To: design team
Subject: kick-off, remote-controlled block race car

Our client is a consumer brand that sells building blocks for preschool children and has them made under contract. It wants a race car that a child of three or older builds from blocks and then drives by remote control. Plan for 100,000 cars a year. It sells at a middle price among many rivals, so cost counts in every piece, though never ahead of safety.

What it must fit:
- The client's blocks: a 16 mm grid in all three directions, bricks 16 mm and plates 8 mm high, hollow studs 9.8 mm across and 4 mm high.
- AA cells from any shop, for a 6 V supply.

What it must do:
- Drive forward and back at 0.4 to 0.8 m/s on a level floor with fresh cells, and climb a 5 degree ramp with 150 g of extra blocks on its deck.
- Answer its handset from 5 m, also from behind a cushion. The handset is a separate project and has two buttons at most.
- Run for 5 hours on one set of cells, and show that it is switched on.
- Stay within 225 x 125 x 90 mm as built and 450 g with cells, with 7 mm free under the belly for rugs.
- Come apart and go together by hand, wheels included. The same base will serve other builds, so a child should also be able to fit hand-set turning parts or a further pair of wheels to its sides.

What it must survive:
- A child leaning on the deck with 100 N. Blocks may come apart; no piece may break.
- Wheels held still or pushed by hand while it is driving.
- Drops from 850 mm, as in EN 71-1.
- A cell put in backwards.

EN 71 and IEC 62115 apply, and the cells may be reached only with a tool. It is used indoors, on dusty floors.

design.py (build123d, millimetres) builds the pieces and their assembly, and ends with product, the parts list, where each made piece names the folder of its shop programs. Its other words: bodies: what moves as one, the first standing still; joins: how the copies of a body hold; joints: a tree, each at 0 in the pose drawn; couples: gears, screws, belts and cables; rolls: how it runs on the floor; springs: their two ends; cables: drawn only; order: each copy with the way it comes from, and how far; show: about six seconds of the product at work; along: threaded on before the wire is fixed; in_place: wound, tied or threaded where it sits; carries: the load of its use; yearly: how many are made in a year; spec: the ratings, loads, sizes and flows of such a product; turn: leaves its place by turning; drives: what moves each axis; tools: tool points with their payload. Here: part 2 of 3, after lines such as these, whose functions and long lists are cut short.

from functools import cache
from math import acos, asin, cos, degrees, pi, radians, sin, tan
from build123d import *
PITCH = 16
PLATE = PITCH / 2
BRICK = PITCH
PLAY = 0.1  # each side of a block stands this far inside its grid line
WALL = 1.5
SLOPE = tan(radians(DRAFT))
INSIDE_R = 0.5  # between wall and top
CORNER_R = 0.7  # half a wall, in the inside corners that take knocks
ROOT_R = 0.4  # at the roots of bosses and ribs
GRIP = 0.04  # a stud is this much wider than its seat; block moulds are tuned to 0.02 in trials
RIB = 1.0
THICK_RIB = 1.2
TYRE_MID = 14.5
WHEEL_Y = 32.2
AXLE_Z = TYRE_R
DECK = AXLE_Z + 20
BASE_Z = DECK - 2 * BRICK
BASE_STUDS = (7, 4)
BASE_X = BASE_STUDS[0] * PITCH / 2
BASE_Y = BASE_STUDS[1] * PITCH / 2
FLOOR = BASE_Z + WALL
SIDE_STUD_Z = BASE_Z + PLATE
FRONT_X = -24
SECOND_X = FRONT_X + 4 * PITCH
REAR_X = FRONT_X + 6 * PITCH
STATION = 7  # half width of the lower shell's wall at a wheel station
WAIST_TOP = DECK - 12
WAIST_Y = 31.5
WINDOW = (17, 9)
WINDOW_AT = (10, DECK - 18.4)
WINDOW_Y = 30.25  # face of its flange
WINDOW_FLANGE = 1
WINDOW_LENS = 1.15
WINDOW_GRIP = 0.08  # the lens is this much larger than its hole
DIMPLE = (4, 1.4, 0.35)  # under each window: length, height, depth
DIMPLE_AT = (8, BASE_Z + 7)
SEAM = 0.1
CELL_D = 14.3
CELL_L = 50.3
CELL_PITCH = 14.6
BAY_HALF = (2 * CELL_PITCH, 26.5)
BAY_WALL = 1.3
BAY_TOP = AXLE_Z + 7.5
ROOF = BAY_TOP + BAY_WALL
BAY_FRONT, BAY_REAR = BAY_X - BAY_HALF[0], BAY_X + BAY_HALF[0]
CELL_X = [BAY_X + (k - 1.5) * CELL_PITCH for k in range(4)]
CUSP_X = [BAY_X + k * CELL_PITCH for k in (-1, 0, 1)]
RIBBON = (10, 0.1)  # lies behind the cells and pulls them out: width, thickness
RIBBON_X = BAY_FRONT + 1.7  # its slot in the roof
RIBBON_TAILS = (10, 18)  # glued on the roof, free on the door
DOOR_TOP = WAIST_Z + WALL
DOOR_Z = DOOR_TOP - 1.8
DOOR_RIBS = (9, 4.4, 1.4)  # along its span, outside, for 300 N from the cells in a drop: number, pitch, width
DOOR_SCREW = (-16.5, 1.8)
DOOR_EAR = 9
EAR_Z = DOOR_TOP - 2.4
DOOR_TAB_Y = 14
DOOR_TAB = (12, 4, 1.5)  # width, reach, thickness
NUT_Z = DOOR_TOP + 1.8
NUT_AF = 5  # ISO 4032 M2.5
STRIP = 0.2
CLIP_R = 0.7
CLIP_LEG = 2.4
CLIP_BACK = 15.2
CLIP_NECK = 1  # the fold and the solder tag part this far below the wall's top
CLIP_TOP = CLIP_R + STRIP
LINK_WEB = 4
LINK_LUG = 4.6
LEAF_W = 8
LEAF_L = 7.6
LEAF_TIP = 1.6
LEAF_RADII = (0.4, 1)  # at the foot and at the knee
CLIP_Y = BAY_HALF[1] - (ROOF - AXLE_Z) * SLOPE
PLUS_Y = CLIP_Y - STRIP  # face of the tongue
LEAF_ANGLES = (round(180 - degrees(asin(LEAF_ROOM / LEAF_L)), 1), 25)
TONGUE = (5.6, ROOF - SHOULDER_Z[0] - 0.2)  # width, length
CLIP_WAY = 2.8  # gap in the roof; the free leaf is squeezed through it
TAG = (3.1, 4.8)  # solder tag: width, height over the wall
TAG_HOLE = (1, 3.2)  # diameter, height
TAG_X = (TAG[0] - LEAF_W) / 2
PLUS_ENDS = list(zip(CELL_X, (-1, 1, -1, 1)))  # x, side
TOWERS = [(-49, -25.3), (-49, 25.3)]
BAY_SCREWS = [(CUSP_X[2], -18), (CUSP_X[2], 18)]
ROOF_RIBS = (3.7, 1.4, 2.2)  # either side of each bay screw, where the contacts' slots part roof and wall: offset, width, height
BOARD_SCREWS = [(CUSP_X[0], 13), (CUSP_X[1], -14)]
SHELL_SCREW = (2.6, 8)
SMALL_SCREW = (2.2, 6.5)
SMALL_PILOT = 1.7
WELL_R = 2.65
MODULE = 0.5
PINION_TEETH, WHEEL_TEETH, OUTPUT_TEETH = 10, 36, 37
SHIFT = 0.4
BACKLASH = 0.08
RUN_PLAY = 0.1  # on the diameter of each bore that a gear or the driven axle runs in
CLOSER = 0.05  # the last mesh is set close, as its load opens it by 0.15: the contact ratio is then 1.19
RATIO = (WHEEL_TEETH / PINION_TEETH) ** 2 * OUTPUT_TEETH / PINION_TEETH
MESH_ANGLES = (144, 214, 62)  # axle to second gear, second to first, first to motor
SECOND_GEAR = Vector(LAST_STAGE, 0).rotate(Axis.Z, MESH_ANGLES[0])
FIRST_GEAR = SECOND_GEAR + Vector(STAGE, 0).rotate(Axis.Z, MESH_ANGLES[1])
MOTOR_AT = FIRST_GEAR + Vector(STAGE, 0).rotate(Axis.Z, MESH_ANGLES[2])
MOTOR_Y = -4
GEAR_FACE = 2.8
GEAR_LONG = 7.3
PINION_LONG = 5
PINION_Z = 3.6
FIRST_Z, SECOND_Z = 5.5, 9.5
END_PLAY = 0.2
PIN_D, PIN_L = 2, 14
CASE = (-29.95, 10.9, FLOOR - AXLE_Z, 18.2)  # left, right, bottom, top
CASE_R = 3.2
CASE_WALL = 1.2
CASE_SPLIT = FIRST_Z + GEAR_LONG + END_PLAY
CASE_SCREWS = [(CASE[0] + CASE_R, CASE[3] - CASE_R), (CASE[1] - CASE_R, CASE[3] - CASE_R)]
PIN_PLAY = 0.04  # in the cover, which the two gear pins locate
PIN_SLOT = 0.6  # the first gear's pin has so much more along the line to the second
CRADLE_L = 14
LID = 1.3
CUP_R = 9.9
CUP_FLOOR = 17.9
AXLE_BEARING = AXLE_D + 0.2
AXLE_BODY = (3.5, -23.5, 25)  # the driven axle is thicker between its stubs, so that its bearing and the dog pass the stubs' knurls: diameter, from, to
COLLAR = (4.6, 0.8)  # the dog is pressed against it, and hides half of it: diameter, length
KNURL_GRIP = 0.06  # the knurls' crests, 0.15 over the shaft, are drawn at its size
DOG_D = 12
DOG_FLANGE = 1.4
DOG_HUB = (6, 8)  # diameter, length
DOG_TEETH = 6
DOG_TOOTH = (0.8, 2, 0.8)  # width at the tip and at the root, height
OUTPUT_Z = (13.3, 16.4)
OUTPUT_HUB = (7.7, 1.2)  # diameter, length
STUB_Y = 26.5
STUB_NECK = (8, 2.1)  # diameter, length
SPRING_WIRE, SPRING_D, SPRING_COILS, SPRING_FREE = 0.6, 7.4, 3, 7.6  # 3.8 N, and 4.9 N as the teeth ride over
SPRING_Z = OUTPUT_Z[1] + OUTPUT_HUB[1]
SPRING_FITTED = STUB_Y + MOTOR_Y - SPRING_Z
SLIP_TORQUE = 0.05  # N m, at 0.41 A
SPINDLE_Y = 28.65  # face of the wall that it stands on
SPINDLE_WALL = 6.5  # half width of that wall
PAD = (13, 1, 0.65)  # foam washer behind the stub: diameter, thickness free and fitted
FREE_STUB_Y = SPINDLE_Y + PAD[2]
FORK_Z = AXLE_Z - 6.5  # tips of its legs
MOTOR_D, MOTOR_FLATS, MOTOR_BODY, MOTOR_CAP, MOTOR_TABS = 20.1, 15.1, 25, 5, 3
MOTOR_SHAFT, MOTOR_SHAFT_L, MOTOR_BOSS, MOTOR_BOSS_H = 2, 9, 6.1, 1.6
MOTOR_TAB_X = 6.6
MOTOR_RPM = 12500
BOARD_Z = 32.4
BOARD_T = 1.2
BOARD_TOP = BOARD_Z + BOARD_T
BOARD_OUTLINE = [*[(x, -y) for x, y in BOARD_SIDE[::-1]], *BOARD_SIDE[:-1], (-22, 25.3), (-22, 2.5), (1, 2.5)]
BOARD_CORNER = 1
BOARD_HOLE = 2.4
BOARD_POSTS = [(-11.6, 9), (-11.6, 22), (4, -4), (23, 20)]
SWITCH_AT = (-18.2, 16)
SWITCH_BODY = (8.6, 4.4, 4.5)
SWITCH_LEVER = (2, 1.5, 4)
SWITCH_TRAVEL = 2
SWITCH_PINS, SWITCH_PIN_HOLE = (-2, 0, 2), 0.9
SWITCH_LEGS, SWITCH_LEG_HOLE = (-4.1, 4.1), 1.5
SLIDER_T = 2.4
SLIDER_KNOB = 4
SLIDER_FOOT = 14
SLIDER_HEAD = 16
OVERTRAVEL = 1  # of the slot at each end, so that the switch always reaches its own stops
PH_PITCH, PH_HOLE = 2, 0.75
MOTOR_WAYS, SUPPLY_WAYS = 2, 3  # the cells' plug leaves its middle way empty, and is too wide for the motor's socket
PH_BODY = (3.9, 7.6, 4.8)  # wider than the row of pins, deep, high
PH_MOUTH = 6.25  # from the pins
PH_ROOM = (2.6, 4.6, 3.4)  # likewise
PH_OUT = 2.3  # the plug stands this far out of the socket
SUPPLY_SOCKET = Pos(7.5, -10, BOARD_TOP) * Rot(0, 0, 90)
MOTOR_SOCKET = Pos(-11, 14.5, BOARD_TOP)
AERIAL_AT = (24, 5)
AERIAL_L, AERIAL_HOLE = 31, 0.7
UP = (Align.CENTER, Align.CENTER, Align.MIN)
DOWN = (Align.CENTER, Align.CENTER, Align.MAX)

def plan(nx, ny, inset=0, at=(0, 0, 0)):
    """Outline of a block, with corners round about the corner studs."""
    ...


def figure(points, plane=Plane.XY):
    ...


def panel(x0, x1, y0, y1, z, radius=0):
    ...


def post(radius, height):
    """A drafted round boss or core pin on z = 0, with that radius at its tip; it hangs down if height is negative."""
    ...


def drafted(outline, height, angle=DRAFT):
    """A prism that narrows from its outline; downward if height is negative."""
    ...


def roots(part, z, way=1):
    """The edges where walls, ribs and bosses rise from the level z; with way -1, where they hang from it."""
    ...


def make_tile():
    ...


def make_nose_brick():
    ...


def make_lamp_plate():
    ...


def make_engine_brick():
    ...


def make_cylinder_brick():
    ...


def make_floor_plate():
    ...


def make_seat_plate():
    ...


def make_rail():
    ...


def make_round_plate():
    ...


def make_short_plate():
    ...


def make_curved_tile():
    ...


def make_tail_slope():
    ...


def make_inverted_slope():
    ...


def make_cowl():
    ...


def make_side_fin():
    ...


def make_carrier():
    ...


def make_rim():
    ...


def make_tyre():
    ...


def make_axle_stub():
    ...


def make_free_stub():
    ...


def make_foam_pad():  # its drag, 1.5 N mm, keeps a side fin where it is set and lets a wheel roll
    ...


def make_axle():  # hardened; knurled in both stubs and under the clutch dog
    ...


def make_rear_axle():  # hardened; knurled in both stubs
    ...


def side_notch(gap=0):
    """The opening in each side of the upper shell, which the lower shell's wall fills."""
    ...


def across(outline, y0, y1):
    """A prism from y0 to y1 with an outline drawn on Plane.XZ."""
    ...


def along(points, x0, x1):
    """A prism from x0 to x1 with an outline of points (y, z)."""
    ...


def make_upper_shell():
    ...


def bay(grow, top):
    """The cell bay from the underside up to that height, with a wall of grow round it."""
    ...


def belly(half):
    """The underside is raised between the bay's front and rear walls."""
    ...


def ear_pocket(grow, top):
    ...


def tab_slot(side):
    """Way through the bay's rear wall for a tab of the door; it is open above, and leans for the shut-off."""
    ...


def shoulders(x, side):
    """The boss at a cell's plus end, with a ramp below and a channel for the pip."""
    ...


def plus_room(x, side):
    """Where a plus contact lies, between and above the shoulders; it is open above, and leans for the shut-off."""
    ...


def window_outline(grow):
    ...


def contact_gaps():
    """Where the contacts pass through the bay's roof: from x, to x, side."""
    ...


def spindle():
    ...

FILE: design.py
def make_lower_shell():
    inner = BASE_Y - PLAY - WALL
    with BuildPart() as wall:  # one side: the two stations and the wall between them
        station = figure([(inner - 0.2, BASE_Z), (WAIST_Y, BASE_Z), (WAIST_Y, WAIST_TOP), (inner - 0.02, WAIST_TOP)], Plane.YZ)
        middle = figure([(WINDOW_Y - 0.07, BASE_Z), (WAIST_Y, BASE_Z), (WAIST_Y, WAIST_TOP), (WINDOW_Y + 0.11, WAIST_TOP)], Plane.YZ)
        for x in (FRONT_X, SECOND_X):
            add(Solid.extrude(station.face().moved(Pos(x - STATION - (x < 0), 0, 0)), (2 * STATION + 1, 0, 0)))
        add(Solid.extrude(middle.face().moved(Pos(FRONT_X + STATION, 0, 0)), (SECOND_X - FRONT_X - 2 * STATION, 0, 0)))
        add(across(side_notch(SEAM), 0, BASE_Y), mode=Mode.INTERSECT)
        add(across(window_outline(0), 0, BASE_Y), mode=Mode.SUBTRACT)
        with BuildSketch(Plane.XZ.offset(-WAIST_Y)):
            with Locations(DIMPLE_AT):
                SlotOverall(*DIMPLE[:2])
        extrude(amount=DIMPLE[2], mode=Mode.SUBTRACT)
        with BuildSketch(Plane.YZ.offset(BAY_FRONT - BAY_WALL + 0.2)):  # the sill is rounded into the bay's wall and the side wall
            add(panel(BAY_HALF[1] + 1, WINDOW_Y + 0.4, DOOR_TOP - 1, DOOR_TOP + CORNER_R, 0))
            add(panel(BAY_HALF[1] + BAY_WALL, WINDOW_Y + 0.05, DOOR_TOP, WAIST_TOP, 0, CORNER_R), mode=Mode.SUBTRACT)
        extrude(amount=SECOND_X - SPINDLE_WALL - BAY_FRONT + BAY_WALL)
        # The bay's wall is thicker under the spindle, and tied to the side wall
        thick = drafted(panel(SECOND_X - SPINDLE_WALL, SECOND_X + SPINDLE_WALL, BAY_HALF[1], BASE_Y, BASE_Z), ROOF - CLIP_LEG - 0.2 - BASE_Z)
        step = [(BAY_HALF[1], BASE_Z), (inner + 0.5, BASE_Z), (inner + 0.5, FORK_Z - SEAM / 2), (SPINDLE_Y, FORK_Z - SEAM / 2), (SPINDLE_Y, ROOF), (BAY_HALF[1], ROOF)]
        add(thick & along(step, SECOND_X - STATION, SECOND_X + STATION))
        with Locations(outward(SECOND_X, 1, SPINDLE_Y)):
            add(spindle())
    with BuildPart() as cells:
        add(bay(0, BAY_TOP))
        fillet([e for e in cells.edges() if e.center().Z > BASE_Z + 1], BAY_WALL / 2)
    with BuildPart() as part:
        extrude(plan(*BASE_STUDS, WALL + 0.15, (0, 0, BASE_Z)), WALL)
        with Locations(*[(x, y, BASE_Z) for x, y in TOWERS]):
            add(post(WELL_R + 1.2, ROOF - BASE_Z))
        fillet(roots(part.part, FLOOR), ROOT_R)
        add(bay(BAY_WALL, ROOF))
        fillet(roots(part.part, FLOOR), CORNER_R)
        add(drafted(panel(BAY_FRONT - BAY_WALL + 0.1, BAY_REAR + BAY_WALL - 0.1, 0.15 - inner, inner - 0.15, BASE_Z), DOOR_TOP - BASE_Z))  # sills
        add(wall.part)
        add(mirror(wall.part, Plane.XZ, mode=Mode.PRIVATE))
        add(ear_pocket(0.95, NUT_Z))
        with Locations((*DOOR_SCREW, NUT_Z)):
            add(post(NUT_AF / 2 + 1.7, 2.2))
        with Locations(*[(x, y, ROOF) for x, y in BOARD_SCREWS]):
            add(post(SMALL_SCREW[0], BOARD_Z - ROOF))
        with Locations(*[(x, y, ROOF) for x, y in BOARD_POSTS]):
            add(post(0.8, BOARD_Z - ROOF))
        offset, wide, high = ROOF_RIBS  # they take the load of the door's tabs to the screws
        rear, outer = BAY_REAR - 1.2, BAY_SCREWS[1][1] + offset + wide / 2
        for y in [y + side * offset for x, y in BAY_SCREWS for side in (-1, 1)]:
            add(drafted(panel(CUSP_X[1], rear - 0.2, y - wide / 2, y + wide / 2, ROOF), high))
        add(drafted(panel(rear - 2 * wide, rear, -outer - 1, outer + 1, ROOF), high))
        add(drafted(panel(CUSP_X[1] - wide / 2, CUSP_X[1] + wide / 2, -outer - 1, BAY_HALF[1] + 0.8, ROOF), high))
        # Ribs on the floor: both sides of the gearbox, both sides of the slider, and the axle's end stop with its gusset
        lid = MOTOR_Y - CASE_SPLIT - LID - SEAM
        add(drafted(panel(-48, -28, MOTOR_Y + SEAM, MOTOR_Y + SEAM + 1.1, FLOOR), 5))
        add(drafted(panel(-50, -38, lid - 1.1, lid, FLOOR), 5))
        for side in (-1, 1):
            x = SWITCH_AT[0] + side * (SLIDER_T / 2 + 0.15)
            add(drafted(panel(x, x + side * 1.1, SWITCH_AT[1] - 7, SWITCH_AT[1] + 7, FLOOR), 6))
        add(drafted(panel(FRONT_X - 4.5, FRONT_X + 4.5, STUB_Y - END_PLAY - WALL, STUB_Y - END_PLAY + 0.08, FLOOR), AXLE_Z - FLOOR))
        gusset = figure([(STUB_Y - 9, FLOOR), (STUB_Y - 1, FLOOR), (STUB_Y - 1, AXLE_Z - 2.2), (STUB_Y - 2.6, AXLE_Z - 2.2)], Plane.YZ.offset(FRONT_X - WALL))
        add(Solid.extrude(gusset.face(), (2 * WALL, 0, 0)) & drafted(panel(FRONT_X - WALL / 2, FRONT_X + WALL / 2, 0, STUB_Y, FLOOR), AXLE_Z - FLOOR))
        with Locations((FRONT_X, STUB_Y - 1, AXLE_Z)):
            Cylinder(AXLE_BEARING / 2, 3, rotation=(90, 0, 0), mode=Mode.SUBTRACT)
        with Locations((FRONT_X, MOTOR_Y - (CASE_SPLIT + CUP_FLOOR + LID) / 2, AXLE_Z)):  # bed for the gearbox's cup
            Cylinder(CUP_R + 1.1, CUP_FLOOR + LID - CASE_SPLIT + 0.4, rotation=(90, 0, 0), mode=Mode.SUBTRACT)
        # The underside: waist, cell bay, the pocket of the door's ear, screw wells and the slider's slot
        add(belly(BASE_Y + 1), mode=Mode.SUBTRACT)
        add(cells.part, mode=Mode.SUBTRACT)
        add(ear_pocket(0, DOOR_TOP), mode=Mode.SUBTRACT)
        with Locations(*[(x, y, BASE_Z) for x, y in TOWERS]):
            add(post(WELL_R, BAY_TOP - BASE_Z), mode=Mode.SUBTRACT)
        with Locations((*SWITCH_AT, BASE_Z)):
            Box(SLIDER_T + 0.3, SLIDER_KNOB + SWITCH_TRAVEL + 2 * OVERTRAVEL, 2 * WALL, mode=Mode.SUBTRACT)
        # In the bay: saddles between the cells, feet of the board's bosses, shoulders at the plus ends, the ribbon's slot and stops for the door
        with BuildPart(mode=Mode.PRIVATE) as saddles:
            for y in (-6, 6):
                add(drafted(panel(CELL_X[0], CELL_X[3], y - RIB / 2, y + RIB / 2, BAY_TOP), -3))
            with Locations(*[(x, 0, AXLE_Z) for x in CELL_X]):
                Cylinder(CELL_PITCH / 2 + 0.05, 2 * BAY_HALF[1], rotation=(90, 0, 0), mode=Mode.SUBTRACT)
        add(saddles.part)
        with Locations(*[(x, y, BAY_TOP) for x, y in BOARD_SCREWS]):
            add(post(SMALL_SCREW[0], -1.8))
        for x, side in PLUS_ENDS:
            add(shoulders(x, side))
            add(plus_room(x, side), mode=Mode.SUBTRACT)
        with Locations((RIBBON_X, 0, ROOF)):
            Box(1, RIBBON[0] + 0.6, 2 * BAY_WALL + 0.2, mode=Mode.SUBTRACT)
        for side in (-1, 1):
            add(drafted(panel(BAY_REAR - 2, BAY_REAR + 0.5, side * (BAY_HALF[1] - 1), side * (BAY_HALF[1] + 0.5), BAY_TOP), DOOR_TOP - BAY_TOP))
            add(tab_slot(side), mode=Mode.SUBTRACT)
        for x0, x1, side in contact_gaps():
            add(drafted(panel(x0, x1, side * (CLIP_Y - CLIP_WAY), side * BASE_Y, BAY_TOP - 1), 3) & bay(0, ROOF + 1), mode=Mode.SUBTRACT)
        with Locations(*[(x, y, ROOF) for x, y in TOWERS + BAY_SCREWS]):
            Cylinder(SHELL_SCREW[0] / 2 + 0.1, 2 * BAY_WALL + 0.2, mode=Mode.SUBTRACT)
        with Locations(*[(x, y, BOARD_Z) for x, y in BOARD_SCREWS]):
            Cylinder(SMALL_PILOT / 2, 7, align=DOWN, mode=Mode.SUBTRACT)
        with Locations((*DOOR_SCREW, DOOR_TOP)):
            Cylinder(1.35, 4, align=UP, mode=Mode.SUBTRACT)
            Cylinder(2.4, 0.7, align=UP, mode=Mode.SUBTRACT)
        with BuildSketch(Plane((*DOOR_SCREW, NUT_Z))):
            RegularPolygon((NUT_AF + 0.15) / 2, 6, major_radius=False)
        extrude(amount=3, mode=Mode.SUBTRACT)
    return part.part


def make_door():
    front, rear, half = BAY_FRONT + SEAM, BAY_REAR - SEAM, BAY_HALF[1] - SEAM
    (x, y), ear, (ribs, pitch, rib), (wide, reach, thick) = DOOR_SCREW, DOOR_EAR / 2, DOOR_RIBS, DOOR_TAB
    span, deep = ((ribs - 1) * pitch + rib) / 2, DOOR_Z - BASE_Z
    with BuildPart() as part:
        with BuildSketch(Plane.XY.offset(DOOR_Z)):
            add(panel(front, rear, -half, half, 0, 0.6))
            add(panel(x - ear, front + 2, y - ear, y + ear, 0, 1.5))
        extrude(amount=DOOR_TOP - DOOR_Z)
        with GridLocations(0, pitch, 1, ribs):
            add(drafted(panel(front, rear - 0.5, -rib / 2, rib / 2, DOOR_Z), -deep))
        add(across(figure([(rear, DOOR_Z), (rear, BASE_Z), (rear - deep, BASE_Z)], Plane.XZ), -half, half), mode=Mode.SUBTRACT)  # room to swing
        add(drafted(panel(front, front + rib, -span, span, DOOR_Z), -deep))  # gathers the ribs' load to the ear
        add(drafted(panel(x - ear, front + rib, y - ear, y + ear, DOOR_Z, 1.5), -deep))
        with Locations((x, y, EAR_Z)):
            Cylinder(1.35, DOOR_TOP - EAR_Z, align=UP, mode=Mode.SUBTRACT)
            Cylinder(2.75, EAR_Z - BASE_Z, align=DOWN, mode=Mode.SUBTRACT)
        low, high = DOOR_TOP + 0.05, DOOR_TOP + 0.05 + thick
        tab = figure([(rear - 3.8, DOOR_TOP), (rear, DOOR_TOP), (rear, low), (rear + reach, low), (rear + reach, high - 0.5), (rear + reach - 0.5, high), (rear - 2, high)], Plane.XZ)
        for side in (-1, 1):
            add(across(tab, side * DOOR_TAB_Y - wide / 2, side * DOOR_TAB_Y + wide / 2))
        for cusp in CUSP_X:  # ribs between the cells spread their load across the door
            add(drafted(panel(cusp - THICK_RIB / 2, cusp + THICK_RIB / 2, 3 - half, half - 3, DOOR_TOP), 2))
        add(drafted(panel(CELL_X[2], CELL_X[3], -RIBBON[0] / 2 - 1, RIBBON[0] / 2 + 1, DOOR_TOP + 2), -2), mode=Mode.SUBTRACT)  # way for the ribbon's tail
    return part.part


def make_window():
    """Drawn with the flange's face on z = 0 and the lens above it; a facet on the tongue turns the lamp's light down, and the frosted lens spreads it."""
    tongue = BOARD_TOP + 0.7 - WINDOW_AT[1]
    with BuildPart() as part:
        with BuildSketch():
            SlotOverall(WINDOW[0] + 1.6, WINDOW[1] + 1.6)
            Rectangle(6, tongue, align=(Align.CENTER, Align.MIN))
        extrude(amount=-WINDOW_FLANGE)
        chamfer(part.edges().group_by(Axis.Y)[-1].sort_by(Axis.Z)[-1], 0.7)
        with BuildSketch():
            SlotOverall(WINDOW[0] + WINDOW_GRIP, WINDOW[1] + WINDOW_GRIP)
        extrude(amount=WINDOW_LENS)
        fillet(part.edges().group_by(Axis.Z)[-1], 0.4)
        with BuildSketch(Plane.XY.offset(-WINDOW_FLANGE)):  # cored from behind
            SlotOverall(WINDOW[0] - 2.4, WINDOW[1] - 2.4)
        extrude(amount=WINDOW_FLANGE, mode=Mode.SUBTRACT)
    return part.part


def make_slider():
    """Drawn flat: x along its travel, y up from the floor. Its foot runs on the floor and two horns under the board, so it can't cock."""
    top, shoulder = BOARD_Z - 0.25 - FLOOR, BOARD_Z - SWITCH_BODY[2] - 0.5 - FLOOR
    horn, fork = (SWITCH_BODY[0] + SWITCH_TRAVEL) / 2 + 0.5, SWITCH_LEVER[0] / 2 + 0.1
    half = [
        (SLIDER_FOOT / 2, 0), (SLIDER_FOOT / 2, 2), (4, 6), (4, 9), (SLIDER_HEAD / 2, 13), (SLIDER_HEAD / 2, top), (horn, top),
        (horn, shoulder), (fork + 0.5, shoulder), (fork, shoulder - 0.6), (fork, shoulder - SWITCH_LEVER[2] - 0.1),
    ]
    with BuildPart() as part:
        with BuildSketch() as outline:
            Polygon(*half, *[(-x, y) for x, y in half[::-1]], align=None)
            fillet(outline.vertices(), 0.4)
            add(panel(-SLIDER_KNOB / 2, SLIDER_KNOB / 2, -WALL - 1, 1, 0, 0.6))
        extrude(amount=SLIDER_T)
    return part.part


# Cell contacts. y points from the wall's top edge toward the cell.


def contact_fold(x0, x1):
    radius = CLIP_R + STRIP / 2
    with BuildPart() as part:
        with BuildSketch(Plane.YZ.offset(x0)):
            with BuildLine():
                leg = Line((STRIP / 2 - 2 * radius, -CLIP_LEG), (STRIP / 2 - 2 * radius, 0))
                fold = JernArc(leg @ 1, leg % 1, radius, -180)
                PolarLine(fold @ 1, CLIP_NECK, -90)
            trace(line_width=STRIP)
        extrude(amount=x1 - x0)
    return part.part


@cache
def contact_leaf():
    with BuildPart() as part:
        with BuildSketch(Plane.YZ.offset(-LEAF_W / 2)):
            with BuildLine():
                back = Line((STRIP / 2, -CLIP_NECK), (STRIP / 2, -CLIP_BACK))
                foot = JernArc(back @ 1, back % 1, LEAF_RADII[0] + STRIP / 2, LEAF_ANGLES[0])
                leaf = PolarLine(foot @ 1, LEAF_L, LEAF_ANGLES[0] - 90)
                knee = JernArc(leaf @ 1, leaf % 1, LEAF_RADII[1] + STRIP / 2, LEAF_ANGLES[1])
                PolarLine(knee @ 1, LEAF_TIP, sum(LEAF_ANGLES) - 90)
            trace(line_width=STRIP)
        extrude(amount=LEAF_W)
    return part.part


def contact_tongue():
    with BuildPart() as part:
        with BuildSketch(Plane.XZ):
            add(panel(-LEAF_W / 2, LEAF_W / 2, -LINK_WEB, -CLIP_NECK, 0))
            add(panel(-TONGUE[0] / 2, TONGUE[0] / 2, -TONGUE[1], -CLIP_NECK, 0))
        extrude(amount=-STRIP)
    return part.part


def make_cell_link():
    with BuildPart() as part:
        with BuildSketch(Plane.XZ):
            add(panel(-CELL_PITCH / 2, CELL_PITCH / 2, -LINK_WEB, -CLIP_NECK, 0))
            add(panel(-LINK_LUG / 2, LINK_LUG / 2, -LINK_WEB, CLIP_TOP, 0))
        extrude(amount=-STRIP)
        for side, finger in ((-1, contact_tongue()), (1, contact_leaf())):
            with Locations((side * CELL_PITCH / 2, 0)):
                add(finger)
                add(contact_fold(-LEAF_W / 2, LEAF_W / 2))
    return part.part


def make_middle_link():
    with BuildPart() as part:
        add(make_cell_link())
        mirror(about=Plane.YZ, mode=Mode.REPLACE)
    return part.part


def terminal(finger):
    with BuildPart() as part:
        add(finger)
        add(contact_fold(0, LEAF_W / 2))
        with BuildSketch(Plane.XZ):
            add(panel(-LEAF_W / 2, TAG[0] - LEAF_W / 2, -LINK_WEB, TAG[1], 0, 0.2))
            with Locations((TAG_X, TAG_HOLE[1])):
                Circle(TAG_HOLE[0] / 2, mode=Mode.SUBTRACT)
        extrude(amount=-STRIP)
    return part.part


def make_cell_terminal():
    return terminal(contact_leaf())


def make_plus_terminal():
    return terminal(contact_tongue())


# Gearbox


def gear(teeth, shift, z=0, thinner=0):
    """Involute teeth of 20 degrees, the first on +x."""
    pressure, pitch = radians(20), MODULE * teeth / 2
    base, root = pitch * cos(pressure), pitch + MODULE * (shift - 1.25)
    tip = pitch + MODULE * (shift + (0.9 if shift > 0 else 1))
    involute = lambda a: tan(a) - a
    thick = MODULE * (pi / 2 + 2 * shift * tan(pressure)) - BACKLASH / 2 - thinner
    half = lambda r: degrees(thick / (2 * pitch) + involute(pressure) - involute(acos(min(base / r, 1))))
    point = lambda r, a: (r * cos(radians(a)), r * sin(radians(a)))
    radii = [base, (2 * base + tip) / 3, (base + 2 * tip) / 3, tip]
    with BuildSketch(Plane.XY.offset(z)) as outline:
        with BuildLine():
            for a in (360 * k / teeth for k in range(teeth)):
                following = a + 360 / teeth
                Spline(*[point(r, a - half(r)) for r in radii])
                Spline(*[point(r, a + half(r)) for r in radii])
                Line(point(tip, a - half(tip)), point(tip, a + half(tip)))
                Line(point(base, a + half(base)), point(root, a + half(base)))
                Line(point(base, following - half(base)), point(root, following - half(base)))
                ThreePointArc(point(root, a + half(base)), point(root - 0.05, (a + following) / 2), point(root, following - half(base)))
        make_face()
    return outline.sketch


def mesh(angle, teeth, way, other):
    """The angle of a gear of other teeth that lies that way from one which stands at angle."""
    return way + 180 + 180 / other - (angle - way) * teeth / other


def make_pinion():
    with BuildPart() as part:
        extrude(gear(PINION_TEETH, SHIFT), PINION_LONG)
        Cylinder((MOTOR_SHAFT - 0.04) / 2, PINION_LONG, align=UP, mode=Mode.SUBTRACT)
        Cone(MOTOR_SHAFT / 2 + 0.25, MOTOR_SHAFT / 2 - 0.05, 0.4, align=UP, mode=Mode.SUBTRACT)
    return part.part


def make_compound_gear():
    with BuildPart() as part:
        extrude(gear(WHEEL_TEETH, -SHIFT), GEAR_FACE)
        extrude(gear(PINION_TEETH, SHIFT, GEAR_FACE), GEAR_LONG - GEAR_FACE)
        with BuildSketch():  # cored from the back to an even web
            Circle(7)
            Circle(2.4, mode=Mode.SUBTRACT)
        extrude(amount=GEAR_FACE - WALL, mode=Mode.SUBTRACT)
        Cylinder((PIN_D + RUN_PLAY) / 2, GEAR_LONG, align=UP, mode=Mode.SUBTRACT)
        Cone(PIN_D / 2 + 0.35, PIN_D / 2, 0.4, align=UP, mode=Mode.SUBTRACT)
    return part.part


def dog_tooth(play, z):
    tip, root, high = DOG_TOOTH
    section = figure([(-root / 2 - play, z), (root / 2 + play, z), (tip / 2 + play, z + high + play), (-tip / 2 - play, z + high + play)], Plane.YZ.offset(DOG_HUB[0] / 2 - 0.3))
    return Solid.extrude(section.face(), ((DOG_D - DOG_HUB[0]) / 2 + 0.1 + 5 * play, 0, 0))


def make_clutch_dog():
    with BuildPart() as part:
        Cylinder(DOG_D / 2, DOG_FLANGE, align=UP)
        Cylinder(DOG_HUB[0] / 2, DOG_HUB[1], align=UP)
        chamfer(part.edges().group_by(Axis.Z)[-1], 0.3)
        with PolarLocations(0, DOG_TEETH):
            add(dog_tooth(0, DOG_FLANGE))
        bore, floor = (AXLE_BODY[0] - KNURL_GRIP) / 2, COLLAR[1] / 2
        Cylinder(bore, DOG_HUB[1], align=UP, mode=Mode.SUBTRACT)
        Cylinder(COLLAR[0] / 2 + 0.1, floor, align=UP, mode=Mode.SUBTRACT)
        with Locations((0, 0, floor)):
            Cone(bore + 0.2, bore, 0.5, align=UP, mode=Mode.SUBTRACT)
    return part.part


def make_output_gear():
    face, cup = OUTPUT_Z[1] - OUTPUT_Z[0], CASE_SPLIT + DOG_FLANGE - OUTPUT_Z[0]
    with BuildPart() as part:
        extrude(gear(OUTPUT_TEETH, -SHIFT, thinner=CLOSER), face)
        Cylinder(OUTPUT_HUB[0] / 2, face + OUTPUT_HUB[1], align=UP)
        Cylinder(DOG_D / 2 + 0.6, cup, align=UP, mode=Mode.SUBTRACT)
        with PolarLocations(0, DOG_TEETH):
            add(dog_tooth(0.02, cup), mode=Mode.SUBTRACT)
        Cylinder((DOG_HUB[0] + RUN_PLAY) / 2, face + OUTPUT_HUB[1], align=UP, mode=Mode.SUBTRACT)
    return part.part


def make_clutch_spring():
    with BuildPart() as part:
        Cylinder(SPRING_D / 2, SPRING_FITTED, align=UP)
        Cylinder(SPRING_D / 2 - SPRING_WIRE, SPRING_FITTED, align=UP, mode=Mode.SUBTRACT)
    return part.part


def motor_outline(grow, z=0, at=(0, 0)):
    with BuildSketch(Plane.XY.offset(z)) as outline:
        with Locations(at):
            Circle(MOTOR_D / 2 + grow)
            Rectangle(2 * MOTOR_D, MOTOR_FLATS + 2 * grow, mode=Mode.INTERSECT)
    return outline.sketch


def make_gear_case():
    left, right, bottom, top = CASE
    with BuildPart() as cradle:
        add(drafted(motor_outline(1.3, 0, MOTOR_AT), -CRADLE_L))
        add(drafted(motor_outline(0.02 + CRADLE_L * SLOPE, -CRADLE_L, MOTOR_AT), CRADLE_L), mode=Mode.SUBTRACT)
        add(drafted(panel(left, right, MOTOR_AT.Y + 5.5, top + 5, -CRADLE_L), CRADLE_L), mode=Mode.SUBTRACT)
    with BuildPart() as room:
        add(drafted(panel(left + CASE_WALL, right - CASE_WALL, bottom + CASE_WALL, top - CASE_WALL, CASE_SPLIT, CASE_R - CASE_WALL), WALL - CASE_SPLIT))
        fillet(room.edges().group_by(Axis.Z)[0], INSIDE_R)
    with BuildPart() as part:
        add(drafted(panel(left, right, bottom, top, CASE_SPLIT, CASE_R), -CASE_SPLIT))
        add(room.part, mode=Mode.SUBTRACT)
        add(cradle.part)
        fillet(roots(part.part, 0, -1), CASE_WALL / 2)
        nut_x, nut_y = DOOR_SCREW[0] - FRONT_X, NUT_Z + 2.3 - AXLE_Z
        add(drafted(panel(nut_x - 2, nut_x + 2, nut_y, nut_y + 2, 0), MOTOR_Y - DOOR_SCREW[1] + 1.6))  # lug that keeps the door's nut in its pocket
        for place, z in ((FIRST_GEAR, FIRST_Z), (SECOND_GEAR, SECOND_Z)):
            with Locations((place.X, place.Y, WALL)):
                add(post(1.9, z - END_PLAY - WALL))
        with Locations((0, 0, WALL)):
            add(post(3, 3))
        fillet(roots(part.part, WALL), ROOT_R)
        with Locations(*[(x, y, WALL) for x, y in CASE_SCREWS]):
            add(post(SMALL_SCREW[0], CASE_SPLIT - WALL))
        with Locations(*[(x, y, CASE_SPLIT) for x, y in CASE_SCREWS]):
            add(post(SMALL_PILOT / 2 - 0.12, WALL - CASE_SPLIT), mode=Mode.SUBTRACT)
        for place, z in ((FIRST_GEAR, FIRST_Z), (SECOND_GEAR, SECOND_Z)):
            with Locations((place.X, place.Y, z - FIRST_Z + WALL)):
                Cylinder((PIN_D - GRIP) / 2, PIN_L, align=UP, mode=Mode.SUBTRACT)
        with Locations(SECOND_GEAR):
            add(post(0.8, SECOND_Z - FIRST_Z), mode=Mode.SUBTRACT)
        Cylinder((AXLE_BODY[0] + RUN_PLAY) / 2, CASE_SPLIT, align=UP, mode=Mode.SUBTRACT)
        with Locations(MOTOR_AT):
            Cylinder(MOTOR_BOSS / 2 + 0.05, WALL, align=UP, mode=Mode.SUBTRACT)
    return part.part


def cup(grow, z):
    """Outline of the cover's cup round the output gear and the pinion that drives it."""
    with BuildSketch(Plane.XY.offset(z)) as outline:
        Circle(CUP_R + grow)
        with Locations(SECOND_GEAR):
            Circle(3.6 + grow)
    return outline.sketch


def pin_seat(slot, depth):
    """The room for a gear pin's end, with a lead-in: round, or drawn out along x by slot."""
    wide, lead = PIN_D + PIN_PLAY, 0.3
    with BuildPart() as part:
        for grow, height, taper in ((0, depth, 0), (2 * lead, lead, 45)):
            with BuildSketch():
                if slot:
                    SlotCenterToCenter(slot, wide + grow)
                else:
                    Circle((wide + grow) / 2)
            extrude(amount=height, taper=taper)
    return part.part


def make_gear_cover():
    tube = STUB_Y + STUB_NECK[1] - END_PLAY + MOTOR_Y
    with BuildPart() as part:
        extrude(panel(*CASE, CASE_SPLIT, CASE_R), LID)
        for place, radius in (((0, 0), CUP_R), (SECOND_GEAR, 3.6)):
            with Locations(Pos(*place) * Pos(0, 0, CASE_SPLIT)):
                add(post(radius + 0.95, CUP_FLOOR + LID - CASE_SPLIT))
        with Locations((0, 0, CUP_FLOOR + LID)):
            add(post(STUB_NECK[0] / 2 + 1.3, tube - CUP_FLOOR - LID))
        for place, radius in (((0, 0), CUP_R), (SECOND_GEAR, 3.6)):
            with Locations(Pos(*place) * Pos(0, 0, CASE_SPLIT)):
                add(post(radius - 0.05, CUP_FLOOR - CASE_SPLIT), mode=Mode.SUBTRACT)
        with Locations((0, 0, CUP_FLOOR)):
            add(post((STUB_NECK[0] + RUN_PLAY) / 2, tube - CUP_FLOOR), mode=Mode.SUBTRACT)
        for place, z, slot in ((FIRST_GEAR, FIRST_Z, PIN_SLOT), (SECOND_GEAR, SECOND_Z, 0)):
            face, end = z + GEAR_LONG + END_PLAY, z - FIRST_Z + WALL + PIN_L + 0.1
            with Locations((place.X, place.Y, face)):
                add(post(2 + slot / 2, end + 1 - face))
                add(pin_seat(slot, end - face), rotation=(0, 0, MESH_ANGLES[1]), mode=Mode.SUBTRACT)
        with Locations(*[(x, y, CASE_SPLIT) for x, y in CASE_SCREWS]):
            Cylinder(SMALL_SCREW[0] / 2 + 0.1, LID, align=UP, mode=Mode.SUBTRACT)
    return part.part


def make_board():
    with BuildPart() as part:
        with BuildSketch() as outline:
            Polygon(*BOARD_OUTLINE, align=None)
            fillet(outline.vertices(), BOARD_CORNER)
            with Locations(*BOARD_SCREWS):
                Circle(BOARD_HOLE / 2, mode=Mode.SUBTRACT)
            for places, hole in ((SWITCH_PINS, SWITCH_PIN_HOLE), (SWITCH_LEGS, SWITCH_LEG_HOLE)):
                with Locations(*[(SWITCH_AT[0], SWITCH_AT[1] + y) for y in places]):
                    Circle(hole / 2, mode=Mode.SUBTRACT)
            with Locations(*[spot(socket, x, 0, 0)[:2] for socket, ways in ((SUPPLY_SOCKET, SUPPLY_WAYS), (MOTOR_SOCKET, MOTOR_WAYS)) for x in ph_pins(ways)]):
                Circle(PH_HOLE / 2, mode=Mode.SUBTRACT)
            with Locations(AERIAL_AT):
                Circle(AERIAL_HOLE / 2, mode=Mode.SUBTRACT)
        extrude(amount=BOARD_T)
    return part.part


def spot(place, x, y, z):
    return tuple((place * Pos(x, y, z)).position)


def ph_pins(ways):
    """Where the pins of a JST PH socket lie along its x, from pin 1 on."""
    return [((ways - 1) / 2 - k) * PH_PITCH for k in range(ways)]


# Bought parts


def make_motor():
    with BuildPart() as part:
        extrude(motor_outline(0), MOTOR_CAP - MOTOR_BODY)
        fillet(part.edges().group_by(Axis.Z)[-1], 0.9)
        extrude(motor_outline(-0.5, MOTOR_CAP - MOTOR_BODY), -MOTOR_CAP)
        Cylinder(MOTOR_BOSS / 2, MOTOR_BOSS_H, align=UP)
        Cylinder(MOTOR_SHAFT / 2 + 0.02, 2 * MOTOR_BOSS_H + 2, mode=Mode.SUBTRACT)
        with Locations((0, 0, -MOTOR_BODY)):
            Cylinder(MOTOR_BOSS / 2, MOTOR_TABS / 2, align=DOWN)
        with Locations((-MOTOR_TAB_X, 0, -MOTOR_BODY), (MOTOR_TAB_X, 0, -MOTOR_BODY)):
            Box(0.4, 2, MOTOR_TABS, align=DOWN)
    return part.part


def make_motor_shaft():
    with BuildPart() as part:
        with Locations((0, 0, MOTOR_SHAFT_L)):
            Cylinder(MOTOR_SHAFT / 2, MOTOR_SHAFT_L + MOTOR_BOSS_H + 0.9, align=DOWN)
        chamfer(part.edges().group_by(Axis.Z)[-1], 0.2)
    return part.part


def make_switch_body():
    long, wide, high = SWITCH_BODY
    with BuildPart() as part:
        Box(long - 0.4, wide - 0.4, high, align=UP)
        with Locations((0, 0, high)):
            Box(long, wide, high - 0.8, align=DOWN)
            Box(SWITCH_LEVER[0] + SWITCH_TRAVEL + 0.2, SWITCH_LEVER[1] + 0.2, 2, mode=Mode.SUBTRACT)
        with Locations(*[(x, 0, -1.2) for x in SWITCH_PINS]):
            Box(0.6, 0.4, 4)
        with Locations(*[(x, 0, -1) for x in SWITCH_LEGS]):
            Box(0.3, 1.1, 4)
    return part.part


def make_switch_lever():
    with BuildPart() as part:
        with Locations((-SWITCH_TRAVEL / 2, 0, SWITCH_BODY[2] - 0.95)):
            Box(*SWITCH_LEVER[:2], SWITCH_LEVER[2] + 0.95, align=UP)
    return part.part


def ph_socket(ways):
    """JST S2B-PH-K or S3B-PH-K: pins about the origin, mouth toward +y."""
    row = (ways - 1) * PH_PITCH
    with BuildPart() as part:
        with Locations((0, PH_MOUTH, PH_BODY[2] / 2)):
            Box(row + PH_BODY[0], *PH_BODY[1:], align=(Align.CENTER, Align.MAX, Align.CENTER))
            Box(row + PH_ROOM[0], *PH_ROOM[1:], align=(Align.CENTER, Align.MAX, Align.CENTER), mode=Mode.SUBTRACT)
            Box(row - 0.8, PH_ROOM[1], PH_BODY[2], align=(Align.CENTER, Align.MAX, Align.MIN), mode=Mode.SUBTRACT)  # keyway
        with Locations(*[(x, 0, 0) for x in ph_pins(ways)]):
            Box(0.5, 0.5, 3.4, align=DOWN)
    return part.part


def ph_plug(ways):
    """JST PHR-2 or PHR-3, in the frame of its socket."""
    row = (ways - 1) * PH_PITCH
    with BuildPart() as part:
        with Locations((0, PH_MOUTH, PH_BODY[2] / 2)):
            Box(row + PH_ROOM[0] + GRIP, *PH_ROOM[1:], align=(Align.CENTER, Align.MAX, Align.CENTER))
            Box(row - 1, PH_ROOM[1], PH_BODY[2] / 2 - 0.1, align=(Align.CENTER, Align.MAX, Align.MIN))
            Box(row + 3.8, PH_OUT, 4.5, align=(Align.CENTER, Align.MIN, Align.CENTER))
    return part.part


def make_socket():
    return ph_socket(MOTOR_WAYS)


def make_plug():
    return ph_plug(MOTOR_WAYS)


def make_supply_socket():
    return ph_socket(SUPPLY_WAYS)


def make_supply_plug():
    return ph_plug(SUPPLY_WAYS)


def make_cell():
    with BuildPart() as part:
        Cylinder(CELL_D / 2, CELL_L - 1.2, align=UP)
        fillet(part.edges().filter_by(GeomType.CIRCLE), 0.45)
        Cylinder(2.55, CELL_L, align=UP)
    return part.part


def make_ribbon():
    """As it lies: on the roof, down through its slot, behind all four cells and round the last."""
    wide, thick = RIBBON
    radius, roof = CELL_D / 2 + 0.02 + thick / 2, ROOF + thick / 2
    with BuildPart() as part:
        with BuildSketch(Plane.XZ):
            with BuildLine():
                run = FilletPolyline((RIBBON_X + RIBBON_TAILS[0], roof), (RIBBON_X, roof), (RIBBON_X, AXLE_Z + radius), (CELL_X[3], AXLE_Z + radius), radius=0.4)
                turn = JernArc(run @ 1, (1, 0), radius, -180)
                PolarLine(turn @ 1, RIBBON_TAILS[1], 180)
            trace(line_width=thick)
        extrude(amount=wide / 2, both=True)
    return part.part


def screw(d, length, head, high, point):
    """A pan head screw with a cross recess; point: how far the tip tapers, and its radius there."""
    with BuildPart() as part:
        revolve(figure([(0, -length), (point[1], -length), (d / 2, point[0] - length), (d / 2, 0), (head / 2, 0), (head / 2, 0.55 * high), (head / 3, high), (0, high)], Plane.XZ), Axis.Z)
        with Locations((0, 0, high)):
            Box(head / 2, head / 8, high * 1.2, mode=Mode.SUBTRACT)
            Box(head / 8, head / 2, high * 1.2, mode=Mode.SUBTRACT)
    return part.part


def make_shell_screw():
    return screw(*SHELL_SCREW, 4.9, 2.15, (2.1, 0.25))


def make_small_screw():
    return screw(*SMALL_SCREW, 4.2, 1.8, (1.75, 0.2))


def make_door_screw():
    return screw(2.5, 8, 5, 2.1, (0.3, 0.95))


def make_door_nut():
    with BuildPart() as part:
        with BuildSketch():
            RegularPolygon(NUT_AF / 2, 6, major_radius=False)
            Circle(1.25, mode=Mode.SUBTRACT)
        extrude(amount=2)
    return part.part


def make_retaining_washer():  # its three tabs, which hook into the thread, are drawn as a tight bore
    with BuildPart() as part:
        Cylinder(2.25, 0.5, align=UP)
        Cylinder(1.24, 0.5, align=UP, mode=Mode.SUBTRACT)
    return part.part


def make_gear_pin():
    with BuildPart() as part:
        Cylinder(PIN_D / 2, PIN_L, align=UP)
        chamfer(part.edges().filter_by(GeomType.CIRCLE), 0.2)
    return part.part


# Places
SIDES = (-1, 1)
GEARBOX = Pos(FRONT_X, MOTOR_Y, AXLE_Z) * Rot(90, 0, 0)
MOTOR = GEARBOX * Pos(MOTOR_AT)
SWITCH = Pos(*SWITCH_AT, BOARD_Z) * Rot(0, 0, 90) * Rot(180, 0, 0)
SECOND_ANGLE = mesh(0, OUTPUT_TEETH, MESH_ANGLES[0], PINION_TEETH)
FIRST_ANGLE = mesh(SECOND_ANGLE, WHEEL_TEETH, MESH_ANGLES[1], PINION_TEETH)
PINION_ANGLE = mesh(FIRST_ANGLE, WHEEL_TEETH, MESH_ANGLES[2], PINION_TEETH)
WHEEL_TURN = 60
PAD_Y = SPINDLE_Y - (PAD[1] - PAD[2]) / 2  # drawn at its free thickness, into the wall and the stub alike
NOSE_X = -BASE_X - PITCH / 2
ENGINE_X = -1.5 * PITCH
COWL_X = 2 * PITCH
RAIL_Y = 1.5 * PITCH
TAIL_X = REAR_X + 2 * PITCH


def outward(x, side, y, turn=0):
    """On a wheel station, z pointing out of that side."""
    return Pos(x, side * y, AXLE_Z) * Rot(-90 * side, 0, 0) * Rot(0, 0, turn)


def forward(plates):
    """On the front studs, so many plates out."""
    return Location(Plane((-BASE_X - plates * PLATE, 0, SIDE_STUD_Z), x_dir=(0, 1, 0), z_dir=(-1, 0, 0)))


def on_wall(x, side):
    return Pos(x, side * CLIP_Y, ROOF) * Rot(0, 0, 90 + 90 * side)


if __name__ == "__main__":
    tile, lamp_plate, curved_tile, cylinder_brick = make_tile(), make_lamp_plate(), make_curved_tile(), make_cylinder_brick()
    rail, round_plate, cowl, inverted_slope, side_fin = make_rail(), make_round_plate(), make_cowl(), make_inverted_slope(), make_side_fin()
    rim, tyre, axle_stub, free_stub, foam_pad = make_rim(), make_tyre(), make_axle_stub(), make_free_stub(), make_foam_pad()
    window, cell, cell_link = make_window(), make_cell(), make_cell_link()
    compound_gear, gear_pin = make_compound_gear(), make_gear_pin()

    shell_screw, small_screw = make_shell_screw(), make_small_screw()
    wheels = [(x, side) for x in (FRONT_X, REAR_X) for side in SIDES]
    assembly = Compound(children=[
        Pos() * make_lower_shell(),  # Lower shell-1
        Pos() * make_upper_shell(),  # Upper shell-1
        *[Pos(x, y, BAY_TOP) * Rot(180, 0, 0) * shell_screw for x, y in TOWERS + BAY_SCREWS],  # Shell screw
        *[Location(Plane((WINDOW_AT[0], side * WINDOW_Y, WINDOW_AT[1]), x_dir=(-side, 0, 0), z_dir=(0, side, 0))) * window for side in SIDES],  # Window
        Pos() * make_door(),  # Door-1
        Pos(*DOOR_SCREW, EAR_Z) * Rot(180, 0, 0) * make_door_screw(),  # Door screw-1
        Pos(*DOOR_SCREW, DOOR_TOP + 0.1) * make_retaining_washer(),  # Retaining washer-1
        Pos(*DOOR_SCREW, NUT_Z) * make_door_nut(),  # Door nut-1
        *[outward(x, side, PLUS_Y - CELL_L) * cell for x, side in PLUS_ENDS],  # Cell
        Pos() * make_ribbon(),  # Ribbon-1
        *[on_wall(x, 1) * cell_link for x in CUSP_X[::2]],  # Cell link
        on_wall(CUSP_X[1], -1) * make_middle_link(),  # Middle link-1
        on_wall(CELL_X[0], -1) * make_plus_terminal(),  # Plus terminal-1
        on_wall(CELL_X[3], -1) * make_cell_terminal(),  # Cell terminal-1
        Pos(0, 0, BOARD_Z) * make_board(),  # Board-1
        *[Pos(x, y, BOARD_TOP) * small_screw for x, y in BOARD_SCREWS],  # Small screw
        SUPPLY_SOCKET * make_supply_socket(),  # Supply socket-1
        SUPPLY_SOCKET * make_supply_plug(),  # Supply plug-1
        MOTOR_SOCKET * make_socket(),  # Socket-1
        MOTOR_SOCKET * make_plug(),  # Plug-1
        SWITCH * make_switch_body(),  # Switch body-1
        SWITCH * make_switch_lever(),  # Switch lever-1
        Location(Plane.YZ) * Pos(SWITCH_AT[1] - SWITCH_TRAVEL / 2, FLOOR, SWITCH_AT[0] - SLIDER_T / 2) * make_slider(),  # Slider-1
        GEARBOX * make_gear_case(),  # Gear case-1
        GEARBOX * make_gear_cover(),  # Gear cover-1
        *[GEARBOX * Pos(x, y, CASE_SPLIT + LID) * small_screw for x, y in CASE_SCREWS],  # Small screw
        MOTOR * make_motor(),  # Motor-1
        MOTOR * make_motor_shaft(),  # Motor shaft-1
        MOTOR * Pos(0, 0, PINION_Z) * Rot(0, 0, PINION_ANGLE) * make_pinion(),  # Pinion-1
        *[GEARBOX * Pos(place) * Pos(0, 0, z - FIRST_Z + WALL) * gear_pin for place, z in ((FIRST_GEAR, FIRST_Z), (SECOND_GEAR, SECOND_Z))],  # Gear pin
        GEARBOX * Pos(FIRST_GEAR) * Pos(0, 0, FIRST_Z) * Rot(0, 0, FIRST_ANGLE) * compound_gear,  # Compound gear-1
        GEARBOX * Pos(SECOND_GEAR) * Pos(0, 0, SECOND_Z) * Rot(0, 0, SECOND_ANGLE) * compound_gear,  # Compound gear-2
        GEARBOX * Pos(0, 0, CASE_SPLIT) * make_clutch_dog(),  # Clutch dog-1
        GEARBOX * Pos(0, 0, OUTPUT_Z[0]) * make_output_gear(),  # Output gear-1
        GEARBOX * Pos(0, 0, SPRING_Z) * make_clutch_spring(),  # Clutch spring-1
        outward(FRONT_X, -1, 0) * make_axle(),  # Axle-1
        outward(REAR_X, -1, 0) * make_rear_axle(),  # Rear axle-1
        *[outward(x, side, STUB_Y, WHEEL_TURN) * axle_stub for x, side in wheels],  # Axle stub
        *[outward(x, side, WHEEL_Y, WHEEL_TURN) * rim for x, side in wheels],  # Rim
        *[outward(x, side, WHEEL_Y + TYRE_MID) * tyre for x, side in wheels],  # Tyre
        *[outward(SECOND_X, side, FREE_STUB_Y) * free_stub for side in SIDES],  # Free stub
        *[outward(SECOND_X, side, PAD_Y) * foam_pad for side in SIDES],  # Foam pad
        *[outward(SECOND_X, side, WHEEL_Y, 180) * side_fin for side in SIDES],  # Side fin
        *[Pos(-BASE_X, side * PITCH, DECK) * tile for side in SIDES],  # Tile
        Pos(NOSE_X, 0, DECK - BRICK) * Rot(0, 0, 90) * make_nose_brick(),  # Nose brick-1
        *[forward(k) * lamp_plate for k in range(2)],  # Lamp plate
        forward(2) * curved_tile,  # Bumper-1
        Pos(ENGINE_X, 0, DECK) * make_engine_brick(),  # Engine brick-1
        *[Pos(ENGINE_X, side * PITCH / 2, DECK + BRICK) * cylinder_brick for side in SIDES],  # Cylinder brick
        Pos(BASE_X - 2 * PITCH, 0, DECK) * make_floor_plate(),  # Floor plate-1
        Pos(REAR_X, 0, BASE_Z) * make_carrier(),  # Carrier-1
        Pos(REAR_X, 0, DECK - PLATE) * make_seat_plate(),  # Seat plate-1
        *[Pos(REAR_X, side * RAIL_Y, DECK) * rail for side in SIDES],  # Rail
        *[Pos(TAIL_X, side * RAIL_Y, DECK - BRICK) * inverted_slope for side in SIDES],  # Inverted slope
        *[Pos(REAR_X + PITCH, side * RAIL_Y, DECK + PLATE) * curved_tile for side in SIDES],  # Tail fin
        Pos(REAR_X + 1.5 * PITCH, 0, DECK) * make_tail_slope(),  # Tail slope-1
        Pos(COWL_X + 3 * PITCH, 0, DECK + PLATE) * Rot(0, 0, 90) * make_short_plate(),  # Short plate-1
        *[Pos(COWL_X + PITCH, side * RAIL_Y, DECK + PLATE) * round_plate for side in SIDES],  # Round plate
        Pos(COWL_X, 0, DECK + PLATE) * cowl,  # Windscreen-1
        Pos(COWL_X + 3 * PITCH, 0, DECK + 2 * PLATE) * Rot(0, 0, 180) * cowl,  # Roof-1
    ])

GREY, RED, WHITE, BLUE, AMBER = "#4f5052 plastic", "#c8301a plastic", "#f0f0f0 plastic", "#30359a plastic", "#c06a14 clear plastic"
NATURAL = "#ece8dc plastic"
MOTOR_NAME = "small brushed DC motor 130, 6 V, 12500 rpm"
SWITCH_NAME = "slide switch SPDT, 8.6 x 4.4, 2 mm travel, lever 4"
X, Y, Z = [1, 0, 0], [0, 1, 0], [0, 0, 1]
FRONT, NEAR, BELOW = [-1, 0, 0], [0, -1, 0], [0, 0, -1]
WIRE_Z = BOARD_TOP + PH_BODY[2] / 2


def made(folder, finish, material="ABS", **more):
    return {"folder": folder, "material": material, "finish": finish, **more}


def copies(name, *numbers):
    return [f"{name}-{n}" for n in numbers]


def put(names, way, travel, **more):
    return {"put": names, "from": way, "travel": travel, **more}


def pair(name, way, travel, first=1):
    """Two steps that bring a copy in from each side; way -1 brings them from the inside."""
    return [put([f"{name}-{first + k}"], [0, side * way, 0], travel) for k, side in enumerate(SIDES)]


def hinge(name, at, **more):
    return {"name": name, "type": "hinge", "on": "base", "moves": name, "at": at, "axis": Y, **more}


def lead(finish, *points):
    """26 AWG stranded wire, 1 mm over its insulation."""
    return {"d": 1, "finish": finish, "through": [["base", list(at), way] for at, way in points]}


def plug_pin(socket, ways, number):
    return spot(socket, ph_pins(ways)[number - 1], PH_MOUTH + PH_OUT, PH_BODY[2] / 2)


def solder_tag(x):
    return spot(on_wall(x, -1), TAG_X, STRIP, TAG_HOLE[1])


def motor_tab(side):
    return spot(MOTOR, side * MOTOR_TAB_X, 0, -MOTOR_BODY - MOTOR_TABS)


STUDDED = [  # a block, and one whose studs it grips
    ("Floor plate-1", "Upper shell-1"), ("Engine brick-1", "Upper shell-1"), ("Upper shell-1", "Carrier-1"), ("Seat plate-1", "Carrier-1"),
    ("Lamp plate-1", "Upper shell-1"), ("Lamp plate-2", "Lamp plate-1"), ("Bumper-1", "Lamp plate-2"),
    ("Tail slope-1", "Seat plate-1"), ("Short plate-1", "Tail slope-1"), ("Windscreen-1", "Floor plate-1"), ("Roof-1", "Short plate-1"), ("Roof-1", "Windscreen-1"),
    *[(f"Tile-{n}", other) for n in (1, 2) for other in ("Upper shell-1", "Nose brick-1")],
    *[(f"Cylinder brick-{n}", "Engine brick-1") for n in (1, 2)],
    *[(f"Rail-{n}", other) for n in (1, 2) for other in ("Upper shell-1", "Carrier-1", f"Inverted slope-{n}")],
    *[(other, f"Rail-{n}") for n in (1, 2) for other in (f"Tail fin-{n}", f"Round plate-{n}", "Windscreen-1")],
    *[("Windscreen-1", f"Round plate-{n}") for n in (1, 2)],
    *[(f"Side fin-{n}", f"Free stub-{n}") for n in (1, 2)],
    *[(f"Rim-{n}", f"Axle stub-{n}") for n in (1, 2, 3, 4)],
]

product = {
    "name": "Remote-controlled block race car",
    "yearly": 100000,
    "pieces": {
        "Lower shell": made("lower_shell", GREY),
        "Upper shell": made("upper_shell", GREY),
        "Door": made("door", GREY),
        "Window": made("window", AMBER),
        "Slider": made("slider", GREY, "acetal (POM)"),
        "Cell link": made("cell_link", "nickel", "phosphor bronze", flexible=True),
        "Middle link": made("middle_link", "nickel", "phosphor bronze", flexible=True),
        "Plus terminal": made("plus_terminal", "nickel", "phosphor bronze", flexible=True),
        "Cell terminal": made("cell_terminal", "nickel", "phosphor bronze", flexible=True),
        "Board": made("board", "green plastic", "FR4"),
        "Gear case": made("gear_case", NATURAL, "acetal (POM)"),
        "Gear cover": made("gear_cover", NATURAL, "PA6"),
        "Pinion": made("pinion", NATURAL, "acetal (POM)"),
        "Compound gear": made("compound_gear", NATURAL, "acetal (POM)"),
        "Output gear": made("output_gear", NATURAL, "PA6"),
        "Clutch dog": made("clutch_dog", NATURAL, "acetal (POM)"),
        "Clutch spring": made("clutch_spring", "steel", "spring steel"),
        "Axle": made("axle", "nickel", "bolt steel 23MnB4"),
        "Rear axle": made("rear_axle", "nickel", "bolt steel 23MnB4"),
        "Axle stub": made("axle_stub", GREY, "acetal (POM)"),
        "Free stub": made("free_stub", GREY, "acetal (POM)"),
        "Foam pad": made("foam_pad", "black foam", "foam"),
        "Rim": made("rim", "#c4c4c4 plastic"),
        "Tyre": made("tyre", "#343434 rubber", "TPE"),
        "Side fin": made("side_fin", GREY),
        "Tile": made("tile", WHITE),
        "Nose brick": made("nose_brick", RED),
        "Lamp plate": made("lamp_plate", AMBER),
        "Bumper": made("curved_tile", WHITE),
        "Tail fin": made("curved_tile", RED),
        "Engine brick": made("engine_brick", RED),
        "Cylinder brick": made("cylinder_brick", BLUE),
        "Floor plate": made("floor_plate", RED),
        "Carrier": made("carrier", GREY),
        "Seat plate": made("seat_plate", RED),
        "Rail": made("rail", RED),
        "Inverted slope": made("inverted_slope", RED),
        "Tail slope": made("tail_slope", WHITE),
        "Short plate": made("short_plate", AMBER),
        "Round plate": made("round_plate", AMBER),
        "Windscreen": made("cowl", GREY),
        "Roof": made("cowl", WHITE),
        "Motor": {"bought": MOTOR_NAME, "material": "steel", "finish": "zinc steel", "grams": 16.6},
        "Motor shaft": {"bought": MOTOR_NAME, "material": "steel", "finish": "steel", "grams": 0.27},
        "Switch body": {"bought": SWITCH_NAME, "material": "zinc steel", "finish": "zinc steel", "grams": 0.37},
        "Switch lever": {"bought": SWITCH_NAME, "material": "pom", "finish": "black plastic", "grams": 0.04},
        "Socket": {"bought": "JST S2B-PH-K board socket, 2 pins, 2 A", "material": "PA6", "finish": "white plastic", "grams": 0.2},
        "Plug": {"bought": "JST PHR-2 plug with crimp contacts, 2 A", "material": "PA6", "finish": "white plastic", "grams": 0.15},
        "Supply socket": {"bought": "JST S3B-PH-K board socket, 3 pins, 2 A", "material": "PA6", "finish": "white plastic", "grams": 0.27},
        "Supply plug": {"bought": "JST PHR-3 plug with crimp contacts, 2 A", "material": "PA6", "finish": "white plastic", "grams": 0.2},
        "Cell": {"bought": "CELL AA", "grams": 23},
        "Ribbon": {"bought": f"woven polyester ribbon, {RIBBON[0]} wide, cut to length", "material": "fabric", "finish": "red fabric", "grams": 0.1},
        "Gear pin": {"bought": f"ISO2338 {PIN_D}x{PIN_L}"},
        "Shell screw": {"bought": "TAPPING 2.6x8"},
        "Small screw": {"bought": "TAPPING 2.2x6.5"},
        "Door screw": {"bought": "ISO7045 M2.5x8"},
        "Door nut": {"bought": "ISO4032 M2.5"},
        "Retaining washer": {"bought": "nylon retaining washer for M2.5, 4.5 x 0.5", "material": "PA6", "finish": "white plastic", "grams": 0.01},
    },
    "bodies": {
        "base": ["Lower shell-1"],
        # The output gear runs free on the dog's hub and lifts 0.8 against the spring when the clutch slips
        "front axle": ["Axle-1", "Clutch dog-1", "Output gear-1", "Clutch spring-1", *copies("Axle stub", 1, 2), *copies("Rim", 1, 2), *copies("Tyre", 1, 2)],
        "rear axle": ["Rear axle-1", *copies("Axle stub", 3, 4), *copies("Rim", 3, 4), *copies("Tyre", 3, 4)],
        "second gear": ["Compound gear-2"],
        "first gear": ["Compound gear-1"],
        "motor shaft": ["Motor shaft-1", "Pinion-1"],
        "left station": ["Free stub-1", "Foam pad-1", "Side fin-1"],
        "right station": ["Free stub-2", "Foam pad-2", "Side fin-2"],
        # The slider's fork has 0.2 of play on the lever
        "switch": ["Switch lever-1", "Slider-1"],
    },
    "joins": [
        # A rim is also keyed to its stub, and held by two catches of 0.1 in the stub's groove
        *[[a, b, "press"] for a, b in STUDDED],
        *[[f"Tyre-{n}", f"Rim-{n}", "press"] for n in (1, 2, 3, 4)],
        *[["Axle-1" if n < 3 else "Rear axle-1", f"Axle stub-{n}", "press"] for n in (1, 2, 3, 4)],
        *[[name, "Lower shell-1", "press"] for name in copies("Window", 1, 2)],
        ["Ribbon-1", "Lower shell-1", "glue"],
        ["Axle-1", "Clutch dog-1", "press"],
        ["Motor shaft-1", "Pinion-1", "press"],
        *[[name, "Gear case-1", "press"] for name in copies("Gear pin", 1, 2)],
        *[[name, "Board-1", "solder"] for name in ("Switch body-1", "Supply socket-1", "Socket-1")],
        ["Supply plug-1", "Supply socket-1", "press"],
        ["Plug-1", "Socket-1", "press"],
        ["Door screw-1", "Retaining washer-1", "press"],
    ],
    "joints": [
        hinge("front axle", [FRONT_X, 0, AXLE_Z]),
        hinge("rear axle", [REAR_X, 0, AXLE_Z]),
        hinge("second gear", spot(GEARBOX, SECOND_GEAR.X, SECOND_GEAR.Y, SECOND_Z)),
        hinge("first gear", spot(GEARBOX, FIRST_GEAR.X, FIRST_GEAR.Y, FIRST_Z)),
        hinge("motor shaft", spot(MOTOR, 0, 0, 0)),
        # These stubs turn all round, as they do under wheels in other builds; the range is that of a fin, from the floor to the rear tyre
        *[hinge(name, [SECOND_X, side * BASE_Y, AXLE_Z], range=[-54, 130], holds_by=[f"Foam pad-{n}", "Lower shell-1"]) for name, side, n in (("left station", -1, 1), ("right station", 1, 2))],
        {"name": "switch", "type": "slide", "on": "base", "moves": "switch", "at": [*SWITCH_AT, BOARD_Z - SWITCH_BODY[2] / 2], "axis": Y, "range": [0, SWITCH_TRAVEL]},
    ],
    "couples": [
        {"follows": "second gear", "drive": "front axle", "ratio": -OUTPUT_TEETH / PINION_TEETH, "between": ["Compound gear-2", "Output gear-1"]},
        {"follows": "first gear", "drive": "second gear", "ratio": -WHEEL_TEETH / PINION_TEETH, "between": ["Compound gear-1", "Compound gear-2"]},
        {"follows": "motor shaft", "drive": "first gear", "ratio": -WHEEL_TEETH / PINION_TEETH, "between": ["Pinion-1", "Compound gear-1"]},
    ],
    # 0.7 mN m at best efficiency through three meshes of 90%, at 0.23 A. The tyres spin at 0.03 N m and the clutch slips at 0.05, down to 1 V a cell.
    # If the gears jam, the driver holds the motor to 0.45 A, which is 1.2 W in its 6 ohms.
    "drives": [{"joint": "front axle", "by": ["Motor-1", "Motor shaft-1"], "rated": round(0.0007 * RATIO * 0.9**3, 3), "peak": SLIP_TORQUE, "speed": round(MOTOR_RPM * 6 / RATIO), "brake": False}],
    "tools": [{"on": "Upper shell-1", "at": [0, 0, DECK], "payload_kg": 0.15}],
    "rolls": {"along": FRONT, "wheels": [["front axle", "Tyre-1"], ["rear axle", "Tyre-3"]], "driven_by": "front axle"},
    "springs": [{"copy": "Clutch spring-1", "from": ["front axle", spot(GEARBOX, 0, 0, SPRING_Z)], "to": ["front axle", [FRONT_X, -STUB_Y, AXLE_Z]]}],
